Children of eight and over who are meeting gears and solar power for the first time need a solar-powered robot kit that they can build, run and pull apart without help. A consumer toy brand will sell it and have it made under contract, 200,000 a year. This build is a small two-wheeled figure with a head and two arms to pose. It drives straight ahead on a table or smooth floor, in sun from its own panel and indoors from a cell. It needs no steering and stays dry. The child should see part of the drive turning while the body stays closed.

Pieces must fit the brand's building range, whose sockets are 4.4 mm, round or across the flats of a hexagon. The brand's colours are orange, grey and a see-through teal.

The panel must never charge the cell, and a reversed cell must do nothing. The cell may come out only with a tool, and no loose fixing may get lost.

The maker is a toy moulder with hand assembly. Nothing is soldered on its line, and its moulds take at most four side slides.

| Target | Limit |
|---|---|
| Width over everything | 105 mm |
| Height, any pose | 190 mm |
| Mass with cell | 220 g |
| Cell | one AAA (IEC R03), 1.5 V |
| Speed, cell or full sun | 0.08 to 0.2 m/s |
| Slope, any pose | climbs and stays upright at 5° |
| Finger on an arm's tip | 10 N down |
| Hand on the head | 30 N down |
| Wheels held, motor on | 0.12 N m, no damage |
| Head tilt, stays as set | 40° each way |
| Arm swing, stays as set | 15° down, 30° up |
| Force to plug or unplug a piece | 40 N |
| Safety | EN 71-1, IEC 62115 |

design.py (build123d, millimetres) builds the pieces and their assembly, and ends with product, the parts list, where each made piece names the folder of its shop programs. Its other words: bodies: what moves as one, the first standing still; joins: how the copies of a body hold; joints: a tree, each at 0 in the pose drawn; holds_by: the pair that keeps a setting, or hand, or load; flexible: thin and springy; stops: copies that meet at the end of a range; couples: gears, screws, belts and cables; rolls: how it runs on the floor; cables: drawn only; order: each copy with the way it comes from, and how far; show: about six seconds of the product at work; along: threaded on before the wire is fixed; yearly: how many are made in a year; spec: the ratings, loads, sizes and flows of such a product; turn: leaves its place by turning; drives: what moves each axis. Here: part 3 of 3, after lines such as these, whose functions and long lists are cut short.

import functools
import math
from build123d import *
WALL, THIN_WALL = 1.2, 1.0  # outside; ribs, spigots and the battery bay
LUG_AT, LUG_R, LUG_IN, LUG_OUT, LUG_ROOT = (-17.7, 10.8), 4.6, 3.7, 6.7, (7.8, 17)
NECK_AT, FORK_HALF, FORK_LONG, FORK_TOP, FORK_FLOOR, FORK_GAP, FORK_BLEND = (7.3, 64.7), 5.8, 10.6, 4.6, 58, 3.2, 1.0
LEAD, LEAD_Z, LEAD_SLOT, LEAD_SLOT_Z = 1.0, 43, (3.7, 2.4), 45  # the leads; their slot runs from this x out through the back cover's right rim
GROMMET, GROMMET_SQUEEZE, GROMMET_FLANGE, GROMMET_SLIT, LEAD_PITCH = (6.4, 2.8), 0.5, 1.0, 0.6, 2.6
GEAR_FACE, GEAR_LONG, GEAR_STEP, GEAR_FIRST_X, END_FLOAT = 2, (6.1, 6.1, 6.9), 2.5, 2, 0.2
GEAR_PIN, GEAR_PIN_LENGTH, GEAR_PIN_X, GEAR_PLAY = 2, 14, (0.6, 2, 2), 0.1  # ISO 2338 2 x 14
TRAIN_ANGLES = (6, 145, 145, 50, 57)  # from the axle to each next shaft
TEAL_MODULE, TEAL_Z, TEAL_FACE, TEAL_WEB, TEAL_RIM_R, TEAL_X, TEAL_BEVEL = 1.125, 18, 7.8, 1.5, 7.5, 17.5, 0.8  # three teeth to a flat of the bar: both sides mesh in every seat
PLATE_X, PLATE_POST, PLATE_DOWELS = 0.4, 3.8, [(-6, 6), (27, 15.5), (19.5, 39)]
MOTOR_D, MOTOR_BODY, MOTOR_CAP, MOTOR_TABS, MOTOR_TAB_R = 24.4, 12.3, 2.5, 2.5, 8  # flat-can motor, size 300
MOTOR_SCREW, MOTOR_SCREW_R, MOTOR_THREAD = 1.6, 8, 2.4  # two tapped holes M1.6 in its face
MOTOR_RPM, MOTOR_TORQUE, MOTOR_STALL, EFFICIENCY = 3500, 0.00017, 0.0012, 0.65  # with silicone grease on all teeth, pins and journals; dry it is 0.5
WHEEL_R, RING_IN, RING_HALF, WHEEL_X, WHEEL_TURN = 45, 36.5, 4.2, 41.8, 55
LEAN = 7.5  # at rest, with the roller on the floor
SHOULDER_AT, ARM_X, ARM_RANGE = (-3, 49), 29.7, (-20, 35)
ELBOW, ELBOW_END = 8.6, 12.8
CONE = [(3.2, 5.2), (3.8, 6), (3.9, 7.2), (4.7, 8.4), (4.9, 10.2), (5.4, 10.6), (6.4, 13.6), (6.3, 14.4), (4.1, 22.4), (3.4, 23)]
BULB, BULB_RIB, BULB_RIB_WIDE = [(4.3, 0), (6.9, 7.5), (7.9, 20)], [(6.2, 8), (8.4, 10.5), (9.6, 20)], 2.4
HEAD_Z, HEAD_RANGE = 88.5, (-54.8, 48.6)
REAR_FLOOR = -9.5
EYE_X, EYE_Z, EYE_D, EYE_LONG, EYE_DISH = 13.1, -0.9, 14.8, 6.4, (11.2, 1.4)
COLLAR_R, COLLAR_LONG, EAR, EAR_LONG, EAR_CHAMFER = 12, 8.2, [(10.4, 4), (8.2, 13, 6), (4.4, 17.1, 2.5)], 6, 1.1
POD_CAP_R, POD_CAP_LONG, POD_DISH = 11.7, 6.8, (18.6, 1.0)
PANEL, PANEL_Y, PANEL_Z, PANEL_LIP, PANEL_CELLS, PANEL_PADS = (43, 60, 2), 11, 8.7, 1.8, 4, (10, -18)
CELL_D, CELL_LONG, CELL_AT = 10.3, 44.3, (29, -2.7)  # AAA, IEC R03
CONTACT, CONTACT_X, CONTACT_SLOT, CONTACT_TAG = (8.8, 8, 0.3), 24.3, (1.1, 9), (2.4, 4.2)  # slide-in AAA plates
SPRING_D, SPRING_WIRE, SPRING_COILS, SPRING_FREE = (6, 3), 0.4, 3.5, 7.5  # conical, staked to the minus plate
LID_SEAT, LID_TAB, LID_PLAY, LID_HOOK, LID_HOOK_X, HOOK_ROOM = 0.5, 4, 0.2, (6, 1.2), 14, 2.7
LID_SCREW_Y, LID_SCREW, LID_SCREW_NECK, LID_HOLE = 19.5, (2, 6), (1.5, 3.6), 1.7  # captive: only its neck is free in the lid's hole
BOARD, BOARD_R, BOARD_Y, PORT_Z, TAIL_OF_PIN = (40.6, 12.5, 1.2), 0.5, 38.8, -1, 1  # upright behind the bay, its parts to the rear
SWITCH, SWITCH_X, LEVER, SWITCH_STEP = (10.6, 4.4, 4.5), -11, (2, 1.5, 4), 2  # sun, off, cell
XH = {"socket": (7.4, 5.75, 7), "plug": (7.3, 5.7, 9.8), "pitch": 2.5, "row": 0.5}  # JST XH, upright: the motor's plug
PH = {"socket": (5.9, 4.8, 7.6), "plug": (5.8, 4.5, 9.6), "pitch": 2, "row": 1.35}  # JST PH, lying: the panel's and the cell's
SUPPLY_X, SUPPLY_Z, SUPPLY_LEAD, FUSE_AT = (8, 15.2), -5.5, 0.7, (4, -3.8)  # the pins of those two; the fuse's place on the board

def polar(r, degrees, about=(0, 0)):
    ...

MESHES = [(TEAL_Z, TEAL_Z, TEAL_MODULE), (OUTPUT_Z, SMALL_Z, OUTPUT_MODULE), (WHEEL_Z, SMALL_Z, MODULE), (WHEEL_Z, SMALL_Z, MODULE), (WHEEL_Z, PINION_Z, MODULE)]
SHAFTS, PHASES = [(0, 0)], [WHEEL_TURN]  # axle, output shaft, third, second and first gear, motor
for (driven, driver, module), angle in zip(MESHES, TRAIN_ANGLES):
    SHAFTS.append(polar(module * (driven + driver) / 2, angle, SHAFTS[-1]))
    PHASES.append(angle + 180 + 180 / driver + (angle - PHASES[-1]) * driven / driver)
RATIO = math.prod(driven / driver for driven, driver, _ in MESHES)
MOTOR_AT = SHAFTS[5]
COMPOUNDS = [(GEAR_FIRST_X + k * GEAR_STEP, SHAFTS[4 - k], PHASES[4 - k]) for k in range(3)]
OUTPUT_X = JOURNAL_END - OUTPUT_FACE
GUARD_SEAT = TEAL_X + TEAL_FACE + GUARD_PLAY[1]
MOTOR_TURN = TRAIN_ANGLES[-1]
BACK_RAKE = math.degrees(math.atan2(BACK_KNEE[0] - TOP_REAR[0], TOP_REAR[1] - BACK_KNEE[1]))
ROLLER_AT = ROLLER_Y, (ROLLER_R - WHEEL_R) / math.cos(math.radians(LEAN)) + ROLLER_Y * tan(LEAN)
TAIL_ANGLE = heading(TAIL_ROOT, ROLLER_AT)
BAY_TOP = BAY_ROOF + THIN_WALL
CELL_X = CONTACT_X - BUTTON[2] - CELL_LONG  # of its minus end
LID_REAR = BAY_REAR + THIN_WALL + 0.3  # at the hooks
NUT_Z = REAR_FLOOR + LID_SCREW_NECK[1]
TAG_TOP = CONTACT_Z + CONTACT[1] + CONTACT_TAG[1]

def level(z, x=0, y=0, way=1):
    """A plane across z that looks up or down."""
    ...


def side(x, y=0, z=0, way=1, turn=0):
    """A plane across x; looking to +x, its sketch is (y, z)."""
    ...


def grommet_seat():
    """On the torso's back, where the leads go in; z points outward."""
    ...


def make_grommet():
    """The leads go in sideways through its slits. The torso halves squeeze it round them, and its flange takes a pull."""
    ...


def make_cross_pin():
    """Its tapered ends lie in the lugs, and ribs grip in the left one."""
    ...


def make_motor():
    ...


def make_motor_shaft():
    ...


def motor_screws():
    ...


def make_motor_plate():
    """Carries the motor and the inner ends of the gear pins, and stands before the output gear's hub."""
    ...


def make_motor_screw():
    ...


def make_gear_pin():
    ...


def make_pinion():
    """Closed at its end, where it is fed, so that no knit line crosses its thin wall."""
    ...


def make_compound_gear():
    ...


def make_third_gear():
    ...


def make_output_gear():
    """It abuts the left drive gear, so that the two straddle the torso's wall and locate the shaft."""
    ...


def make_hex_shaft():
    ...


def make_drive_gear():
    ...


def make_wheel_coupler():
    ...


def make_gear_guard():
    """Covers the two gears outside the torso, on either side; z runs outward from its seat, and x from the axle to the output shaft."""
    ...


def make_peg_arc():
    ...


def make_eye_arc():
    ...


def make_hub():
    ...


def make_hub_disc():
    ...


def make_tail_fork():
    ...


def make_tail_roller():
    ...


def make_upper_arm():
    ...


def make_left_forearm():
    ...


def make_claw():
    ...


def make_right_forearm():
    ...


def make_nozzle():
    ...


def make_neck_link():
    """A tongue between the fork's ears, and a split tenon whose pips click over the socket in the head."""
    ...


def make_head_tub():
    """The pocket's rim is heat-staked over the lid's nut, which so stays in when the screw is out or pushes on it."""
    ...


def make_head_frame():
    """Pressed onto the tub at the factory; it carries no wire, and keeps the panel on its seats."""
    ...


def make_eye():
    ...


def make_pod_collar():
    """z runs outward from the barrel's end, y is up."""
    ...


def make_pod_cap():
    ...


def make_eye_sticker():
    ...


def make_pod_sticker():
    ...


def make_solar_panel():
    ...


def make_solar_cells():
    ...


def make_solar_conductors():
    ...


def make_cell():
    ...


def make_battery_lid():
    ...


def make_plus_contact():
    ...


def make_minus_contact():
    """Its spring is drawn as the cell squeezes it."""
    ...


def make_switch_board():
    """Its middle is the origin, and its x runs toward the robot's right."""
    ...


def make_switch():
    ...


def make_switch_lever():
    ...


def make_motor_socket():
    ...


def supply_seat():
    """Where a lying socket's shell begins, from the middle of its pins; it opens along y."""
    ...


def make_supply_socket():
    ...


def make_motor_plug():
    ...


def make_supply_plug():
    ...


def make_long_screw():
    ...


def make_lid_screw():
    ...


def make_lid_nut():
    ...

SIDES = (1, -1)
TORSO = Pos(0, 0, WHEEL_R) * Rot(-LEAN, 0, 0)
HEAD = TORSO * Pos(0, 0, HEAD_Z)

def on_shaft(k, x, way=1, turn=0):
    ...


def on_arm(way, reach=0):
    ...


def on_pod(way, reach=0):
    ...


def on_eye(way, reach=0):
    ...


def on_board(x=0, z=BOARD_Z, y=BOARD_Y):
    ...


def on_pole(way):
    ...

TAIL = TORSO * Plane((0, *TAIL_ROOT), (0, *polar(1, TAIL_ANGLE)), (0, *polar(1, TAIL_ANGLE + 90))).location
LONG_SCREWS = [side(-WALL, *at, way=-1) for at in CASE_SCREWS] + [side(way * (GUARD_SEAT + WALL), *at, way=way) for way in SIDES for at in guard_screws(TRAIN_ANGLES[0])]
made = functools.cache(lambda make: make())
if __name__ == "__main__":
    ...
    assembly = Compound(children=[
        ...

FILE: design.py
        *[TORSO * Pos(0, *at) * made(make_cross_pin) for at in (LUG_AT, ROLLER_AT)],  # Cross pin
        TAIL * make_tail_fork(),  # Tail fork-1
        TORSO * side(0, *ROLLER_AT).location * make_tail_roller(),  # Tail roller-1
        TORSO * make_motor_plate(),  # Motor plate-1
        TORSO * side(PLATE_X, *MOTOR_AT, turn=MOTOR_TURN).location * make_motor(),  # Motor-1
        *[TORSO * side(PLATE_X + WALL, *at).location * made(make_motor_screw) for at in motor_screws()],  # Motor screw
        TORSO * grommet_seat().location * make_grommet(),  # Grommet-1
        on_shaft(5, PLATE_X) * make_motor_shaft(),  # Motor shaft-1
        on_shaft(5, GEAR_FIRST_X - END_FLOAT) * make_pinion(),  # Pinion-1
        *[TORSO * side(x, *at).location * made(make_gear_pin) for x, (_, at, _) in zip(GEAR_PIN_X, COMPOUNDS)],  # Gear pin
        *[TORSO * side(x, *at, turn=turn).location * made(make_compound_gear) for x, at, turn in COMPOUNDS[:2]],  # Compound gear
        on_shaft(2, COMPOUNDS[2][0]) * make_third_gear(),  # Third gear-1
        on_shaft(1, OUTPUT_X) * make_output_gear(),  # Output gear-1
        *[on_shaft(k, 0) * made(make_hex_shaft) for k in (0, 1)],  # Hex shaft
        *[on_shaft(1, TEAL_X, s) * made(make_drive_gear) for s in SIDES],  # Drive gear
        *[on_shaft(0, TEAL_X, s) * made(make_wheel_coupler) for s in SIDES],  # Wheel coupler
        *[TORSO * side(s * GUARD_SEAT, way=s, turn=TRAIN_ANGLES[0]).location * made(make_gear_guard) for s in SIDES],  # Gear guard
        *[on_shaft(0, WHEEL_X, s) * made(make_hub_disc) for s in SIDES],  # Hub disc
        *[on_shaft(0, WHEEL_X, s) * made(make_hub) for s in SIDES],  # Hub
        *[on_shaft(0, WHEEL_X, s, turn) * made(make_peg_arc) for s in SIDES for turn in (0, 180)],  # Peg arc
        *[on_shaft(0, WHEEL_X, s, turn) * made(make_eye_arc) for s in SIDES for turn in (90, 270)],  # Eye arc
        *[on_arm(s) * made(make_upper_arm) for s in SIDES],  # Upper arm
        on_arm(1, ELBOW_END) * make_left_forearm(),  # Left forearm-1
        on_arm(1, ELBOW_END + CONE[-1][1]) * make_claw(),  # Claw-1
        on_arm(-1, ELBOW_END) * make_right_forearm(),  # Right forearm-1
        on_arm(-1, ELBOW_END + BULB[-1][1]) * make_nozzle(),  # Nozzle-1
        TORSO * Pos(0, *NECK_AT) * make_neck_link(),  # Neck link-1
        HEAD * make_head_tub(),  # Head tub-1
        HEAD * make_head_frame(),  # Head frame-1
        *[on_eye(s) * made(make_eye) for s in SIDES],  # Eye
        *[on_eye(s, EYE_LONG - EYE_DISH[1]) * made(make_eye_sticker) for s in SIDES],  # Eye sticker
        *[on_pod(s) * made(make_pod_collar) for s in SIDES],  # Pod collar
        *[on_pod(s, COLLAR_LONG) * made(make_pod_cap) for s in SIDES],  # Pod cap
        *[on_pod(s, COLLAR_LONG + POD_CAP_LONG - POD_DISH[1]) * made(make_pod_sticker) for s in SIDES],  # Pod sticker
        HEAD * Pos(0, PANEL_Y, PANEL_Z) * make_solar_panel(),  # Solar panel-1
        HEAD * Pos(0, PANEL_Y, PANEL_Z) * make_solar_cells(),  # Solar cells-1
        HEAD * Pos(0, PANEL_Y, PANEL_Z) * make_solar_conductors(),  # Solar conductors-1
        HEAD * make_battery_lid(),  # Battery lid-1
        HEAD * level(REAR_FLOOR, 0, LID_SCREW_Y, -1).location * make_lid_screw(),  # Lid screw-1
        HEAD * Pos(0, LID_SCREW_Y, NUT_Z) * Rot(0, 0, 90) * make_lid_nut(),  # Lid nut-1
        HEAD * side(CELL_X, *CELL_AT).location * make_cell(),  # Cell-1
        on_pole(1) * make_plus_contact(),  # Plus contact-1
        on_pole(-1) * make_minus_contact(),  # Minus contact-1
        on_board(y=BOARD_Y - BOARD[2]) * make_switch_board(),  # Switch board-1
        on_board(SWITCH_X, PORT_Z) * make_switch(),  # Switch-1
        on_board(SWITCH_X, PORT_Z) * make_switch_lever(),  # Switch lever-1
        on_board(0, PORT_Z) * make_motor_socket(),  # Motor socket-1
        on_board(0, PORT_Z) * make_motor_plug(),  # Motor plug-1
        *[on_board(x, SUPPLY_Z) * made(make_supply_socket) for x in SUPPLY_X],  # Supply socket
        *[on_board(x, SUPPLY_Z) * supply_seat().location * made(make_supply_plug) for x in SUPPLY_X],  # Supply plug
        *[TORSO * seat.location * made(make_long_screw) for seat in LONG_SCREWS],  # Long screw
    ])


def spot(x, y, z, frame=TORSO):
    return [round(v, 3) for v in (frame * Pos(x, y, z)).position]


def toward(x, y, z):
    return [round(v, 5) for v in (Rot(-LEAN, 0, 0) * Pos(Vector(x, y, z).normalized())).position]


def copies(name, *numbers):
    return [f"{name}-{n}" for n in numbers]


def put(what, way=None, travel=30):
    step = {"put": [what] if isinstance(what, str) else what}
    return {**step, "from": way, "travel": travel} if way else step


def group(name, steps, way, travel=30):
    return [{"group": name, "steps": steps}, put("@" + name, way, travel)]


def hinge(name, moves, at, on="torso", **more):
    return {"name": name, "type": "hinge", "on": on, "moves": moves, "at": spot(0, *at), "axis": [1, 0, 0], **more}


def wire(colour, d, head=(), torso=()):
    """A lead through (place, direction) pairs, first those in the head, then those in the torso."""
    through = [["head", spot(*p, HEAD), toward(*w)] for p, w in head] + [["torso", spot(*p), toward(*w)] for p, w in torso]
    return {"d": d, "finish": colour + " pvc", "through": through}


def by_grommet(way):
    """A lead's places on both sides of its hole in the grommet."""
    return [(tuple(grommet_seat().from_local_coords((way * LEAD_PITCH / 2, 0, z))), INWARD) for z in (1.2, 0.2 - WALL - GROMMET_FLANGE)]


def into_plug(k, way):
    """A lead's way over the board and down into the panel's (0) or the cell's (1) plug; way is 1 for plus."""
    x, y, z = SUPPLY_X[k] + way * PH["pitch"] / 2, BOARD_Y + PH["socket"][1] / 2, SUPPLY_Z - PH["row"] + PH["plug"][2]
    return [((x, y - 3, UNDER_PANEL), (0, 1, 0)), ((x, y, z + 0.8), (0, 0, -1)), ((x, y, z), (0, 0, -1))]


def made_of(material, finish, *names, **more):
    return {n: {"folder": n.lower().replace(" ", "_"), "material": material, "finish": finish, **more} for n in names}


LEFT, RIGHT, FRONT, REAR, UP, DOWN = [toward(*v) for v in ((1, 0, 0), (-1, 0, 0), (0, -1, 0), (0, 1, 0), (0, 0, 1), (0, 0, -1))]
OUTWARD, ALONG_TAIL = {1: LEFT, 2: RIGHT}, toward(0, *polar(1, TAIL_ANGLE))
RINGS = {n: copies("Peg arc", 2 * n - 1, 2 * n) + copies("Eye arc", 2 * n - 1, 2 * n) for n in (1, 2)}
CASES = {1: "Left case-1", 2: "Right case-1"}
ORANGE, GREY, CLEAR_TEAL, TEAL = "#ee6a26 plastic", "#bdbcbc plastic", "clear #00c9c0 plastic", "#14808c plastic"
MOTOR = "small brushed DC motor 300, 1.5 V, 3500 rpm"
SOLAR = "small solar panel 2 V 0.2 W, 60 x 43 x 2, epoxy"
MOTOR_THREADS = [{"male": False, "d": MOTOR_SCREW, "pitch": 0.35, "from": [0, s * MOTOR_SCREW_R, 0], "to": [0, s * MOTOR_SCREW_R, -MOTOR_THREAD]} for s in SIDES]
SWITCH_NAME = "slide switch SP3T, 3 positions, 0.5 A 50 V, lever 4"
PLUG_END, UNDER_PANEL = BOARD_Y + XH["plug"][2], BAY_TOP + 2.4
TAG_X, TAG_Z, MOTOR_TAG_X = CONTACT_X - SUPPLY_LEAD / 2, TAG_TOP - 0.6, PLATE_X - MOTOR_BODY - 1.5

MOTOR_TAGS, INWARD = [polar(s * MOTOR_TAB_R, MOTOR_TURN, MOTOR_AT) for s in SIDES], (0, *polar(-1, BACK_RAKE))
PAD_Y, PAD_Z = PANEL_Y + PANEL_PADS[1], PANEL_Z - SUPPLY_LEAD / 2

product = {
    "name": "Solar robot kit, two-wheel build",
    "yearly": 200000,
    "pieces": {
        **made_of("ABS", ORANGE, "Left case", "Right case", "Bumper", "Cross pin", "Tail fork", "Tail roller", "Upper arm", "Left forearm", "Claw", "Right forearm", "Nozzle",
                  "Neck link", "Head frame", "Eye", "Pod collar", "Pod cap"),
        **made_of("ABS", GREY, "Peg arc", "Eye arc", "Battery lid"),
        **made_of("ABS", GREY, "Head tub", set=True),
        **made_of("PC", CLEAR_TEAL, "Chest", "Back cover", "Gear guard", "Hub", "Hub disc"),
        **made_of("acetal (POM)", TEAL, "Drive gear", "Connector pin"),
        **made_of("PA6", TEAL, "Wheel coupler"),
        **made_of("acetal (POM)", "white plastic", "Pinion", "Output gear", "Motor plate"),
        **made_of("TPE", "black rubber", "Grommet"),
        **made_of("PA6", "white plastic", "Compound gear", "Third gear"),
        **made_of("steel C45", "nickel", "Hex shaft"),  # unleaded, since a child handles it
        **made_of("FR4", "green plastic", "Switch board"),
        **made_of("PET", "#3c64c8 plastic", "Eye sticker"),
        **made_of("PET", "#5cf5f0 plastic", "Pod sticker"),
        **made_of("PET", "#cbc4dd plastic", "Bumper sticker"),
        "Motor": {"bought": MOTOR, "material": "steel", "finish": "zinc steel", "grams": 21.6, "threads": MOTOR_THREADS},
        "Motor shaft": {"bought": MOTOR, "material": "steel", "finish": "steel", "grams": 0.24},
        "Solar panel": {"bought": SOLAR, "material": "fibreglass and epoxy", "finish": "black plastic", "grams": 6.6},
        "Solar cells": {"bought": SOLAR, "material": "silicon", "finish": "#262a30 plastic", "grams": 1.4},
        "Solar conductors": {"bought": SOLAR, "material": "tinned copper", "finish": "tinned", "grams": 0.2},
        "Plus contact": {"bought": "slide-in battery contact AAA, plus, barbed, with lead", "material": "spring steel", "finish": "nickel", "grams": 0.25, "flexible": True},
        "Minus contact": {"bought": f"slide-in battery contact AAA, minus, barbed, conical spring {SPRING_FREE} free, with lead", "material": "spring steel", "finish": "nickel", "grams": 0.3, "flexible": True},
        "Switch": {"bought": SWITCH_NAME, "material": "zinc steel", "finish": "zinc steel", "grams": 0.46},
        "Switch lever": {"bought": SWITCH_NAME, "material": "pom", "finish": "black plastic", "grams": 0.04},
        "Motor socket": {"bought": "connector socket JST B2B-XH-A, 2 pins, keyed, 3 A", "material": "nylon", "finish": "white plastic", "grams": 0.25},
        "Motor plug": {"bought": "connector plug JST XHP-2, keyed, with spring clip contacts, 3 A", "material": "nylon", "finish": "white plastic", "grams": 0.25},
        "Supply socket": {"bought": "connector socket JST S2B-PH-K, 2 pins, keyed, 2 A", "material": "nylon", "finish": "white plastic", "grams": 0.15},
        "Supply plug": {"bought": "connector plug JST PHR-2, keyed, with spring clip contacts, 2 A", "material": "nylon", "finish": "white plastic", "grams": 0.15},
        "Cell": {"bought": "CELL AAA", "grams": 11},
        "Gear pin": {"bought": "ISO2338 2x14"},
        "Long screw": {"bought": "TAPPING 2.2x6.5"},
        "Lid screw": {"bought": "captive pan-head screw M2 x 6, shank necked to 1.5", "material": "steel", "finish": "zinc steel", "grams": 0.22,
                      "threads": [{"male": True, "d": LID_SCREW[0], "pitch": 0.4, "from": [0, 0, -LID_SCREW_NECK[1]], "to": [0, 0, -LID_SCREW[1]]}]},
        "Lid nut": {"bought": "ISO4032 M2"},
        "Motor screw": {"bought": "ISO7045 M1.6x3"},
    },
    "bodies": {
        "torso": ["Left case-1", "Right case-1"],
        "wheels": ["Hex shaft-1", *copies("Wheel coupler", 1, 2), *copies("Hub disc", 1, 2), *copies("Hub", 1, 2), *RINGS[1], *RINGS[2]],
        "output": ["Hex shaft-2", "Output gear-1", *copies("Drive gear", 1, 2)],
        "third gear": ["Third gear-1"],
        "second gear": ["Compound gear-2"],
        "first gear": ["Compound gear-1"],
        "rotor": ["Motor shaft-1", "Pinion-1"],
        "roller": ["Tail roller-1"],
        "left arm": ["Upper arm-1", "Left forearm-1", "Claw-1"],
        "right arm": ["Upper arm-2", "Right forearm-1", "Nozzle-1"],
        "head": [*[f"{name}-1" for name in ("Neck link", "Head tub", "Head frame", "Solar panel", "Solar cells", "Solar conductors", "Battery lid", "Lid screw", "Lid nut", "Cell",
                                            "Plus contact", "Minus contact", "Switch board", "Switch", "Motor socket", "Motor plug")],
                 *[c for name in ("Eye", "Eye sticker", "Pod collar", "Pod cap", "Pod sticker", "Supply socket", "Supply plug") for c in copies(name, 1, 2)]],
        "lever": ["Switch lever-1"],
    },
    "joins": [
        # The pinion sits on a knurl. The motor plate, output gear and gear pins are shut in by the torso halves.
        *[[a, b, "press"] for a, b in [
            ("Motor plate-1", "Left case-1"), ("Pinion-1", "Motor shaft-1"), ("Output gear-1", "Hex shaft-2"),
            *[(pin, "Left case-1") for pin in copies("Gear pin", 1, 2, 3)], ("Cross pin-1", "Left case-1"), ("Cross pin-2", "Tail fork-1"),
            ("Left forearm-1", "Upper arm-1"), ("Claw-1", "Left forearm-1"), ("Right forearm-1", "Upper arm-2"), ("Nozzle-1", "Right forearm-1"),
            ("Neck link-1", "Head tub-1"), ("Head frame-1", "Head tub-1"), ("Plus contact-1", "Head tub-1"), ("Minus contact-1", "Head tub-1"),
            *[pair for n in (1, 2) for pair in [
                (f"Drive gear-{n}", "Hex shaft-2"), (f"Wheel coupler-{n}", "Hex shaft-1"),
                (f"Hub disc-{n}", f"Wheel coupler-{n}"), (f"Hub-{n}", f"Hub disc-{n}"), *[(arc, f"Hub-{n}") for arc in RINGS[n]], *[(a, b) for a in RINGS[n][:2] for b in RINGS[n][2:]],
                *[(f"Connector pin-{n + 2 * k}", holder) for k, cover in enumerate(("Chest-1", "Bumper-1", "Back cover-1")) for holder in (cover, CASES[n])],
                (f"Eye-{n}", "Head tub-1"), (f"Pod collar-{n}", "Head tub-1"), (f"Pod cap-{n}", f"Pod collar-{n}")]]]],
        ["Head tub-1", "Lid nut-1", "stake"],
        *[[f"{sticker}-{n}", f"{on}-{n}", "glue"] for n in (1, 2) for sticker, on in (("Eye sticker", "Eye"), ("Pod sticker", "Pod cap"))],
        ["Bumper sticker-1", "Bumper-1", "glue"],
        *[join for case in CASES.values() for join in (["Tail fork-1", case, "snap"], ["Grommet-1", case, "clamp"])],
        *[[part, "Switch board-1", "solder"] for part in ("Switch-1", "Motor socket-1", *copies("Supply socket", 1, 2))],
        ["Motor plug-1", "Motor socket-1", "clamp"], *[[f"Supply plug-{n}", f"Supply socket-{n}", "clamp"] for n in (1, 2)],
    ],
    "joints": [
        hinge("axle", "wheels", SHAFTS[0]),
        *[hinge(name, name, at) for name, at in zip(("output", "third gear", "second gear", "first gear", "rotor"), SHAFTS[1:])],
        hinge("tail roller", "roller", ROLLER_AT),
        hinge("head tilt", "head", NECK_AT, range=list(HEAD_RANGE), holds_by=["Neck link-1", "Left case-1"]),
        *[hinge(f"{hand} shoulder", f"{hand} arm", SHOULDER_AT, axis=[-1, 0, 0], range=list(ARM_RANGE), holds_by=[f"Upper arm-{n}", CASES[n]]) for n, hand in ((1, "left"), (2, "right"))],
        {"name": "switch", "type": "slide", "on": "head", "moves": "lever", "at": spot(SWITCH_X, BOARD_Y + SWITCH[2], PORT_Z, HEAD), "axis": [1, 0, 0], "range": [-SWITCH_STEP, SWITCH_STEP],
         "holds_by": ["Switch lever-1", "Switch-1"]},
    ],
    "stops": [
        {"joint": "head tilt", "at": HEAD_RANGE[0], "between": ["Head tub-1", "Back cover-1"]},
        {"joint": "head tilt", "at": HEAD_RANGE[1], "between": ["Head tub-1", "Chest-1"]},
        *[{"joint": f"{hand} shoulder", "at": end, "between": [f"Upper arm-{n}", CASES[n]]} for n, hand in ((1, "left"), (2, "right")) for end in ARM_RANGE],
    ],
    # The right drive gear and coupler mesh as the left ones do, and only the left pair is listed
    "couples": [
        {"follows": follows, "drive": drive, "ratio": -big / small, "between": between} for (big, small, _), (follows, drive, between) in zip(MESHES, [
            ("output", "axle", ["Drive gear-1", "Wheel coupler-1"]), ("third gear", "output", ["Third gear-1", "Output gear-1"]), ("second gear", "third gear", ["Compound gear-2", "Third gear-1"]),
            ("first gear", "second gear", ["Compound gear-1", "Compound gear-2"]), ("rotor", "first gear", ["Pinion-1", "Compound gear-1"])])
    ],
    "drives": [{"joint": "axle", "by": ["Motor-1", "Motor shaft-1"], "rated": round(MOTOR_TORQUE * RATIO * EFFICIENCY, 3), "peak": round(MOTOR_STALL * RATIO * EFFICIENCY, 2),
                "speed": round(6 * MOTOR_RPM / RATIO), "brake": False}],
    "rolls": {"along": [0, -1, 0], "wheels": [["axle", *RINGS[1]], ["axle", *RINGS[2]], ["tail roller", "Tail roller-1"]], "driven_by": "axle"},
    # Two rails, each on a keyed plug in the head: the panel, 2 V 100 mA, and the AAA cell, 1.5 V. The switch (0.5 A) gives the motor one of them or none, so the panel can never charge the cell.
    # From the switch a resettable 0.5 A fuse leads to the motor's keyed plug (3 A) at the back of the head. The motor takes 25 mA idle and 0.35 A stalled; all leads are 28 AWG.
    # Motor, panel and contacts come with their leads and plugs on. There is no driver, brake, encoder or sensor.
    "cables": [
        wire("red", LEAD, [((XH["pitch"] / 2, PLUG_END, PORT_Z), (0, 1, 0)), ((8, 57, -3), (1, 0.6, -0.3)), ((22, 66, -11.5), (0.3, 1, -0.6))],
             [((24, 85, 60), (0, 0, -1)), ((20, 77, 52), (-0.4, -1, 0)), ((10, 55, 55), (-0.5, -1, 0)), ((3, 44, 51.5), (-0.3, -0.7, -0.8)), ((LEAD_PITCH / 2, 35, LEAD_SLOT_Z + 0.3), INWARD), *by_grommet(1),
              ((-2.4, 22.8, 42.4), (-1, -0.1, 0.2)), ((-9.4, 22, 42.8), (-1, -0.1, 0)), ((MOTOR_TAG_X, 19.6, 41.4), (0, -1, -0.65)), ((MOTOR_TAG_X, MOTOR_TAGS[0][0] + 1, MOTOR_TAGS[0][1]), (0, -1, -0.65))]),
        wire("black", LEAD, [((-XH["pitch"] / 2, PLUG_END, PORT_Z), (0, 1, 0)), ((-7, 54, -8), (-0.6, 0.2, -1)), ((-10, 60, -17.5), (0.1, 1, -1))],
             [((-7.5, 77, 64.5), (0.2, 1, 0)), ((-6, 82, 60), (0, 0, -1)), ((-6, 77, 55.6), (0, -1, 0)), ((-8, 50, 56.5), (0, -1, -0.1)), ((-6.5, 41.5, 51), (0.5, -0.5, -1)), ((-LEAD_PITCH / 2, 35, LEAD_SLOT_Z + 0.3), INWARD),
              *by_grommet(-1), ((-3.6, 25.1, 38.2), (-0.6, 0.3, -0.8)), ((-10.6, 25.6, 32.2), (-0.8, -0.1, -0.5)), ((MOTOR_TAG_X, 22, 29.4), (0, -1, -0.5)), ((MOTOR_TAG_X, 15, 26.4), (0, -1, -0.2)),
              ((MOTOR_TAG_X, MOTOR_TAGS[1][0] + 1, MOTOR_TAGS[1][1]), (0, -1, 0))]),
        wire("red", SUPPLY_LEAD, [((PANEL_PADS[0], PAD_Y, PAD_Z), (0, 1, -0.1)), ((14, 6, 2), (0, 1, 0)), ((9.5, 16, UNDER_PANEL), (0, 1, 0)), *into_plug(0, 1)]),
        wire("black", SUPPLY_LEAD, [((-PANEL_PADS[0], PAD_Y, PAD_Z), (0, 1, -0.1)), ((0, 6, 2), (1, 1, 0)), ((7, 16, UNDER_PANEL), (0, 1, 0)), *into_plug(0, -1)]),
        wire("red", SUPPLY_LEAD, [((TAG_X, CELL_AT[0], TAG_Z), (-1, 0, 0.1)), ((17, 33, UNDER_PANEL), (-0.4, 1, 0)), *into_plug(1, 1)]),
        wire("black", SUPPLY_LEAD, [((-TAG_X, CELL_AT[0], TAG_Z), (1, 0.2, 0)), ((-6, 33.4, BAY_TOP + 0.8), (1, 0, 0)), ((10, 33.4, BAY_TOP + 0.8), (1, 0, 0)), *into_plug(1, -1)]),
    ],
    "order": [
        # The maker builds and greases the gearbox once, with its four teal gears and their guards; all that follows it plugs on from outside
        put("Left case-1"), put(copies("Gear pin", 1, 2, 3), RIGHT), put("Drive gear-1", LEFT), put("Wheel coupler-1", LEFT), put("Hex shaft-1", RIGHT, 80),
        *group("output shaft", [put("Hex shaft-2"), put("Output gear-1", RIGHT, 60)], RIGHT, 70),
        *[put(gear, RIGHT, 60) for gear in ("Third gear-1", *copies("Compound gear", 2, 1))],
        *group("motor unit", [put("Motor plate-1"), put(["Motor-1", "Motor shaft-1"], RIGHT), put(copies("Motor screw", 1, 2), LEFT), put("Pinion-1", LEFT)], RIGHT, 50),
        put("Grommet-1", RIGHT), put("Neck link-1", RIGHT), put("Right case-1", RIGHT, 50), put(copies("Long screw", 1, 2, 3), RIGHT),
        put("Drive gear-2", RIGHT), put("Wheel coupler-2", RIGHT),
        *[step for n in (1, 2) for step in (put(f"Gear guard-{n}", OUTWARD[n]), put(copies("Long screw", 2 * n + 2, 2 * n + 3), OUTWARD[n]))],
        put("Cross pin-1", LEFT),
        *group("tail", [put("Tail fork-1"), put("Tail roller-1", ALONG_TAIL), put("Cross pin-2", LEFT)], ALONG_TAIL),
        *[step for k, (cover, way, back) in enumerate((("Chest", FRONT, REAR), ("Bumper", FRONT, REAR), ("Back cover", REAR, FRONT)))
          for step in group(cover.lower(), [put(f"{cover}-1"), put(copies("Connector pin", 2 * k + 1, 2 * k + 2), back)], way)],
        put("Bumper sticker-1", FRONT), put("Upper arm-1", LEFT), put("Upper arm-2", RIGHT),
        put("Left forearm-1", FRONT), put("Claw-1", FRONT), put("Right forearm-1", FRONT), put("Nozzle-1", FRONT),
        *group("head", [
            put("Head tub-1"), put("Lid nut-1", UP), put(["Plus contact-1", "Minus contact-1"], UP),
            *group("board", [put("Switch board-1"), put(["Switch-1", "Switch lever-1"], REAR), put(["Motor socket-1", *copies("Supply socket", 1, 2)], REAR)], UP),
            put(copies("Supply plug", 1, 2), UP), put(["Solar panel-1", "Solar cells-1", "Solar conductors-1"], UP), put("Head frame-1", UP),
            put("Cell-1", DOWN), {**put("Battery lid-1", DOWN), "turn": {"at": spot(0, LID_REAR - LID_PLAY, REAR_FLOOR, HEAD), "axis": [1, 0, 0], "angle": 60}},
            put("Lid screw-1", DOWN),  # it threads itself through the lid once, and stays in it from then on
            put(copies("Eye", 1, 2), FRONT), put(copies("Eye sticker", 1, 2), FRONT),
            *[put(f"{name}-{n}", OUTWARD[n]) for n in (1, 2) for name in ("Pod collar", "Pod cap", "Pod sticker")]], UP),
        *[step for n in (1, 2) for step in group(f"wheel {n}", [put(f"Hub disc-{n}"), put(f"Hub-{n}", OUTWARD[n]), put(RINGS[n][:2], OUTWARD[n]), put(RINGS[n][2:], OUTWARD[n])], OUTWARD[n])],
        put("Motor plug-1", REAR, 15),
    ],
    "show": [
        {"move": {"head tilt": -30}, "seconds": 0.8},
        {"move": {"left shoulder": 33, "right shoulder": -18}, "seconds": 0.7},
        {"move": {"switch": SWITCH_STEP}, "seconds": 0.2},
        {"move": {"axle": 405}, "seconds": 3, "steady": True},
        {"move": {"switch": 0}, "seconds": 0.2},
        {"move": {"head tilt": 20, "left shoulder": -18, "right shoulder": 33}, "seconds": 0.9},
        {"move": {"head tilt": 0, "left shoulder": 0, "right shoulder": 0}, "seconds": 0.6},
    ],
    "spec": {
        "grams": 192,
        "size": [92, None, 150],  # over the wheels' rings, whose pegs stand 1.4 further out on each side
        "volts": 1.5,
        "loads": [  # a child's finger on an arm, a child's hand on the head, and the motor stalled
            *[{"on": hand, "newtons": 10, "way": DOWN} for hand in ("Claw-1", "Nozzle-1")], {"on": "Head frame-1", "newtons": 30, "way": [0, 0, -1]}, {"joint": "axle", "newton_metres": 0.12}],
    },
}
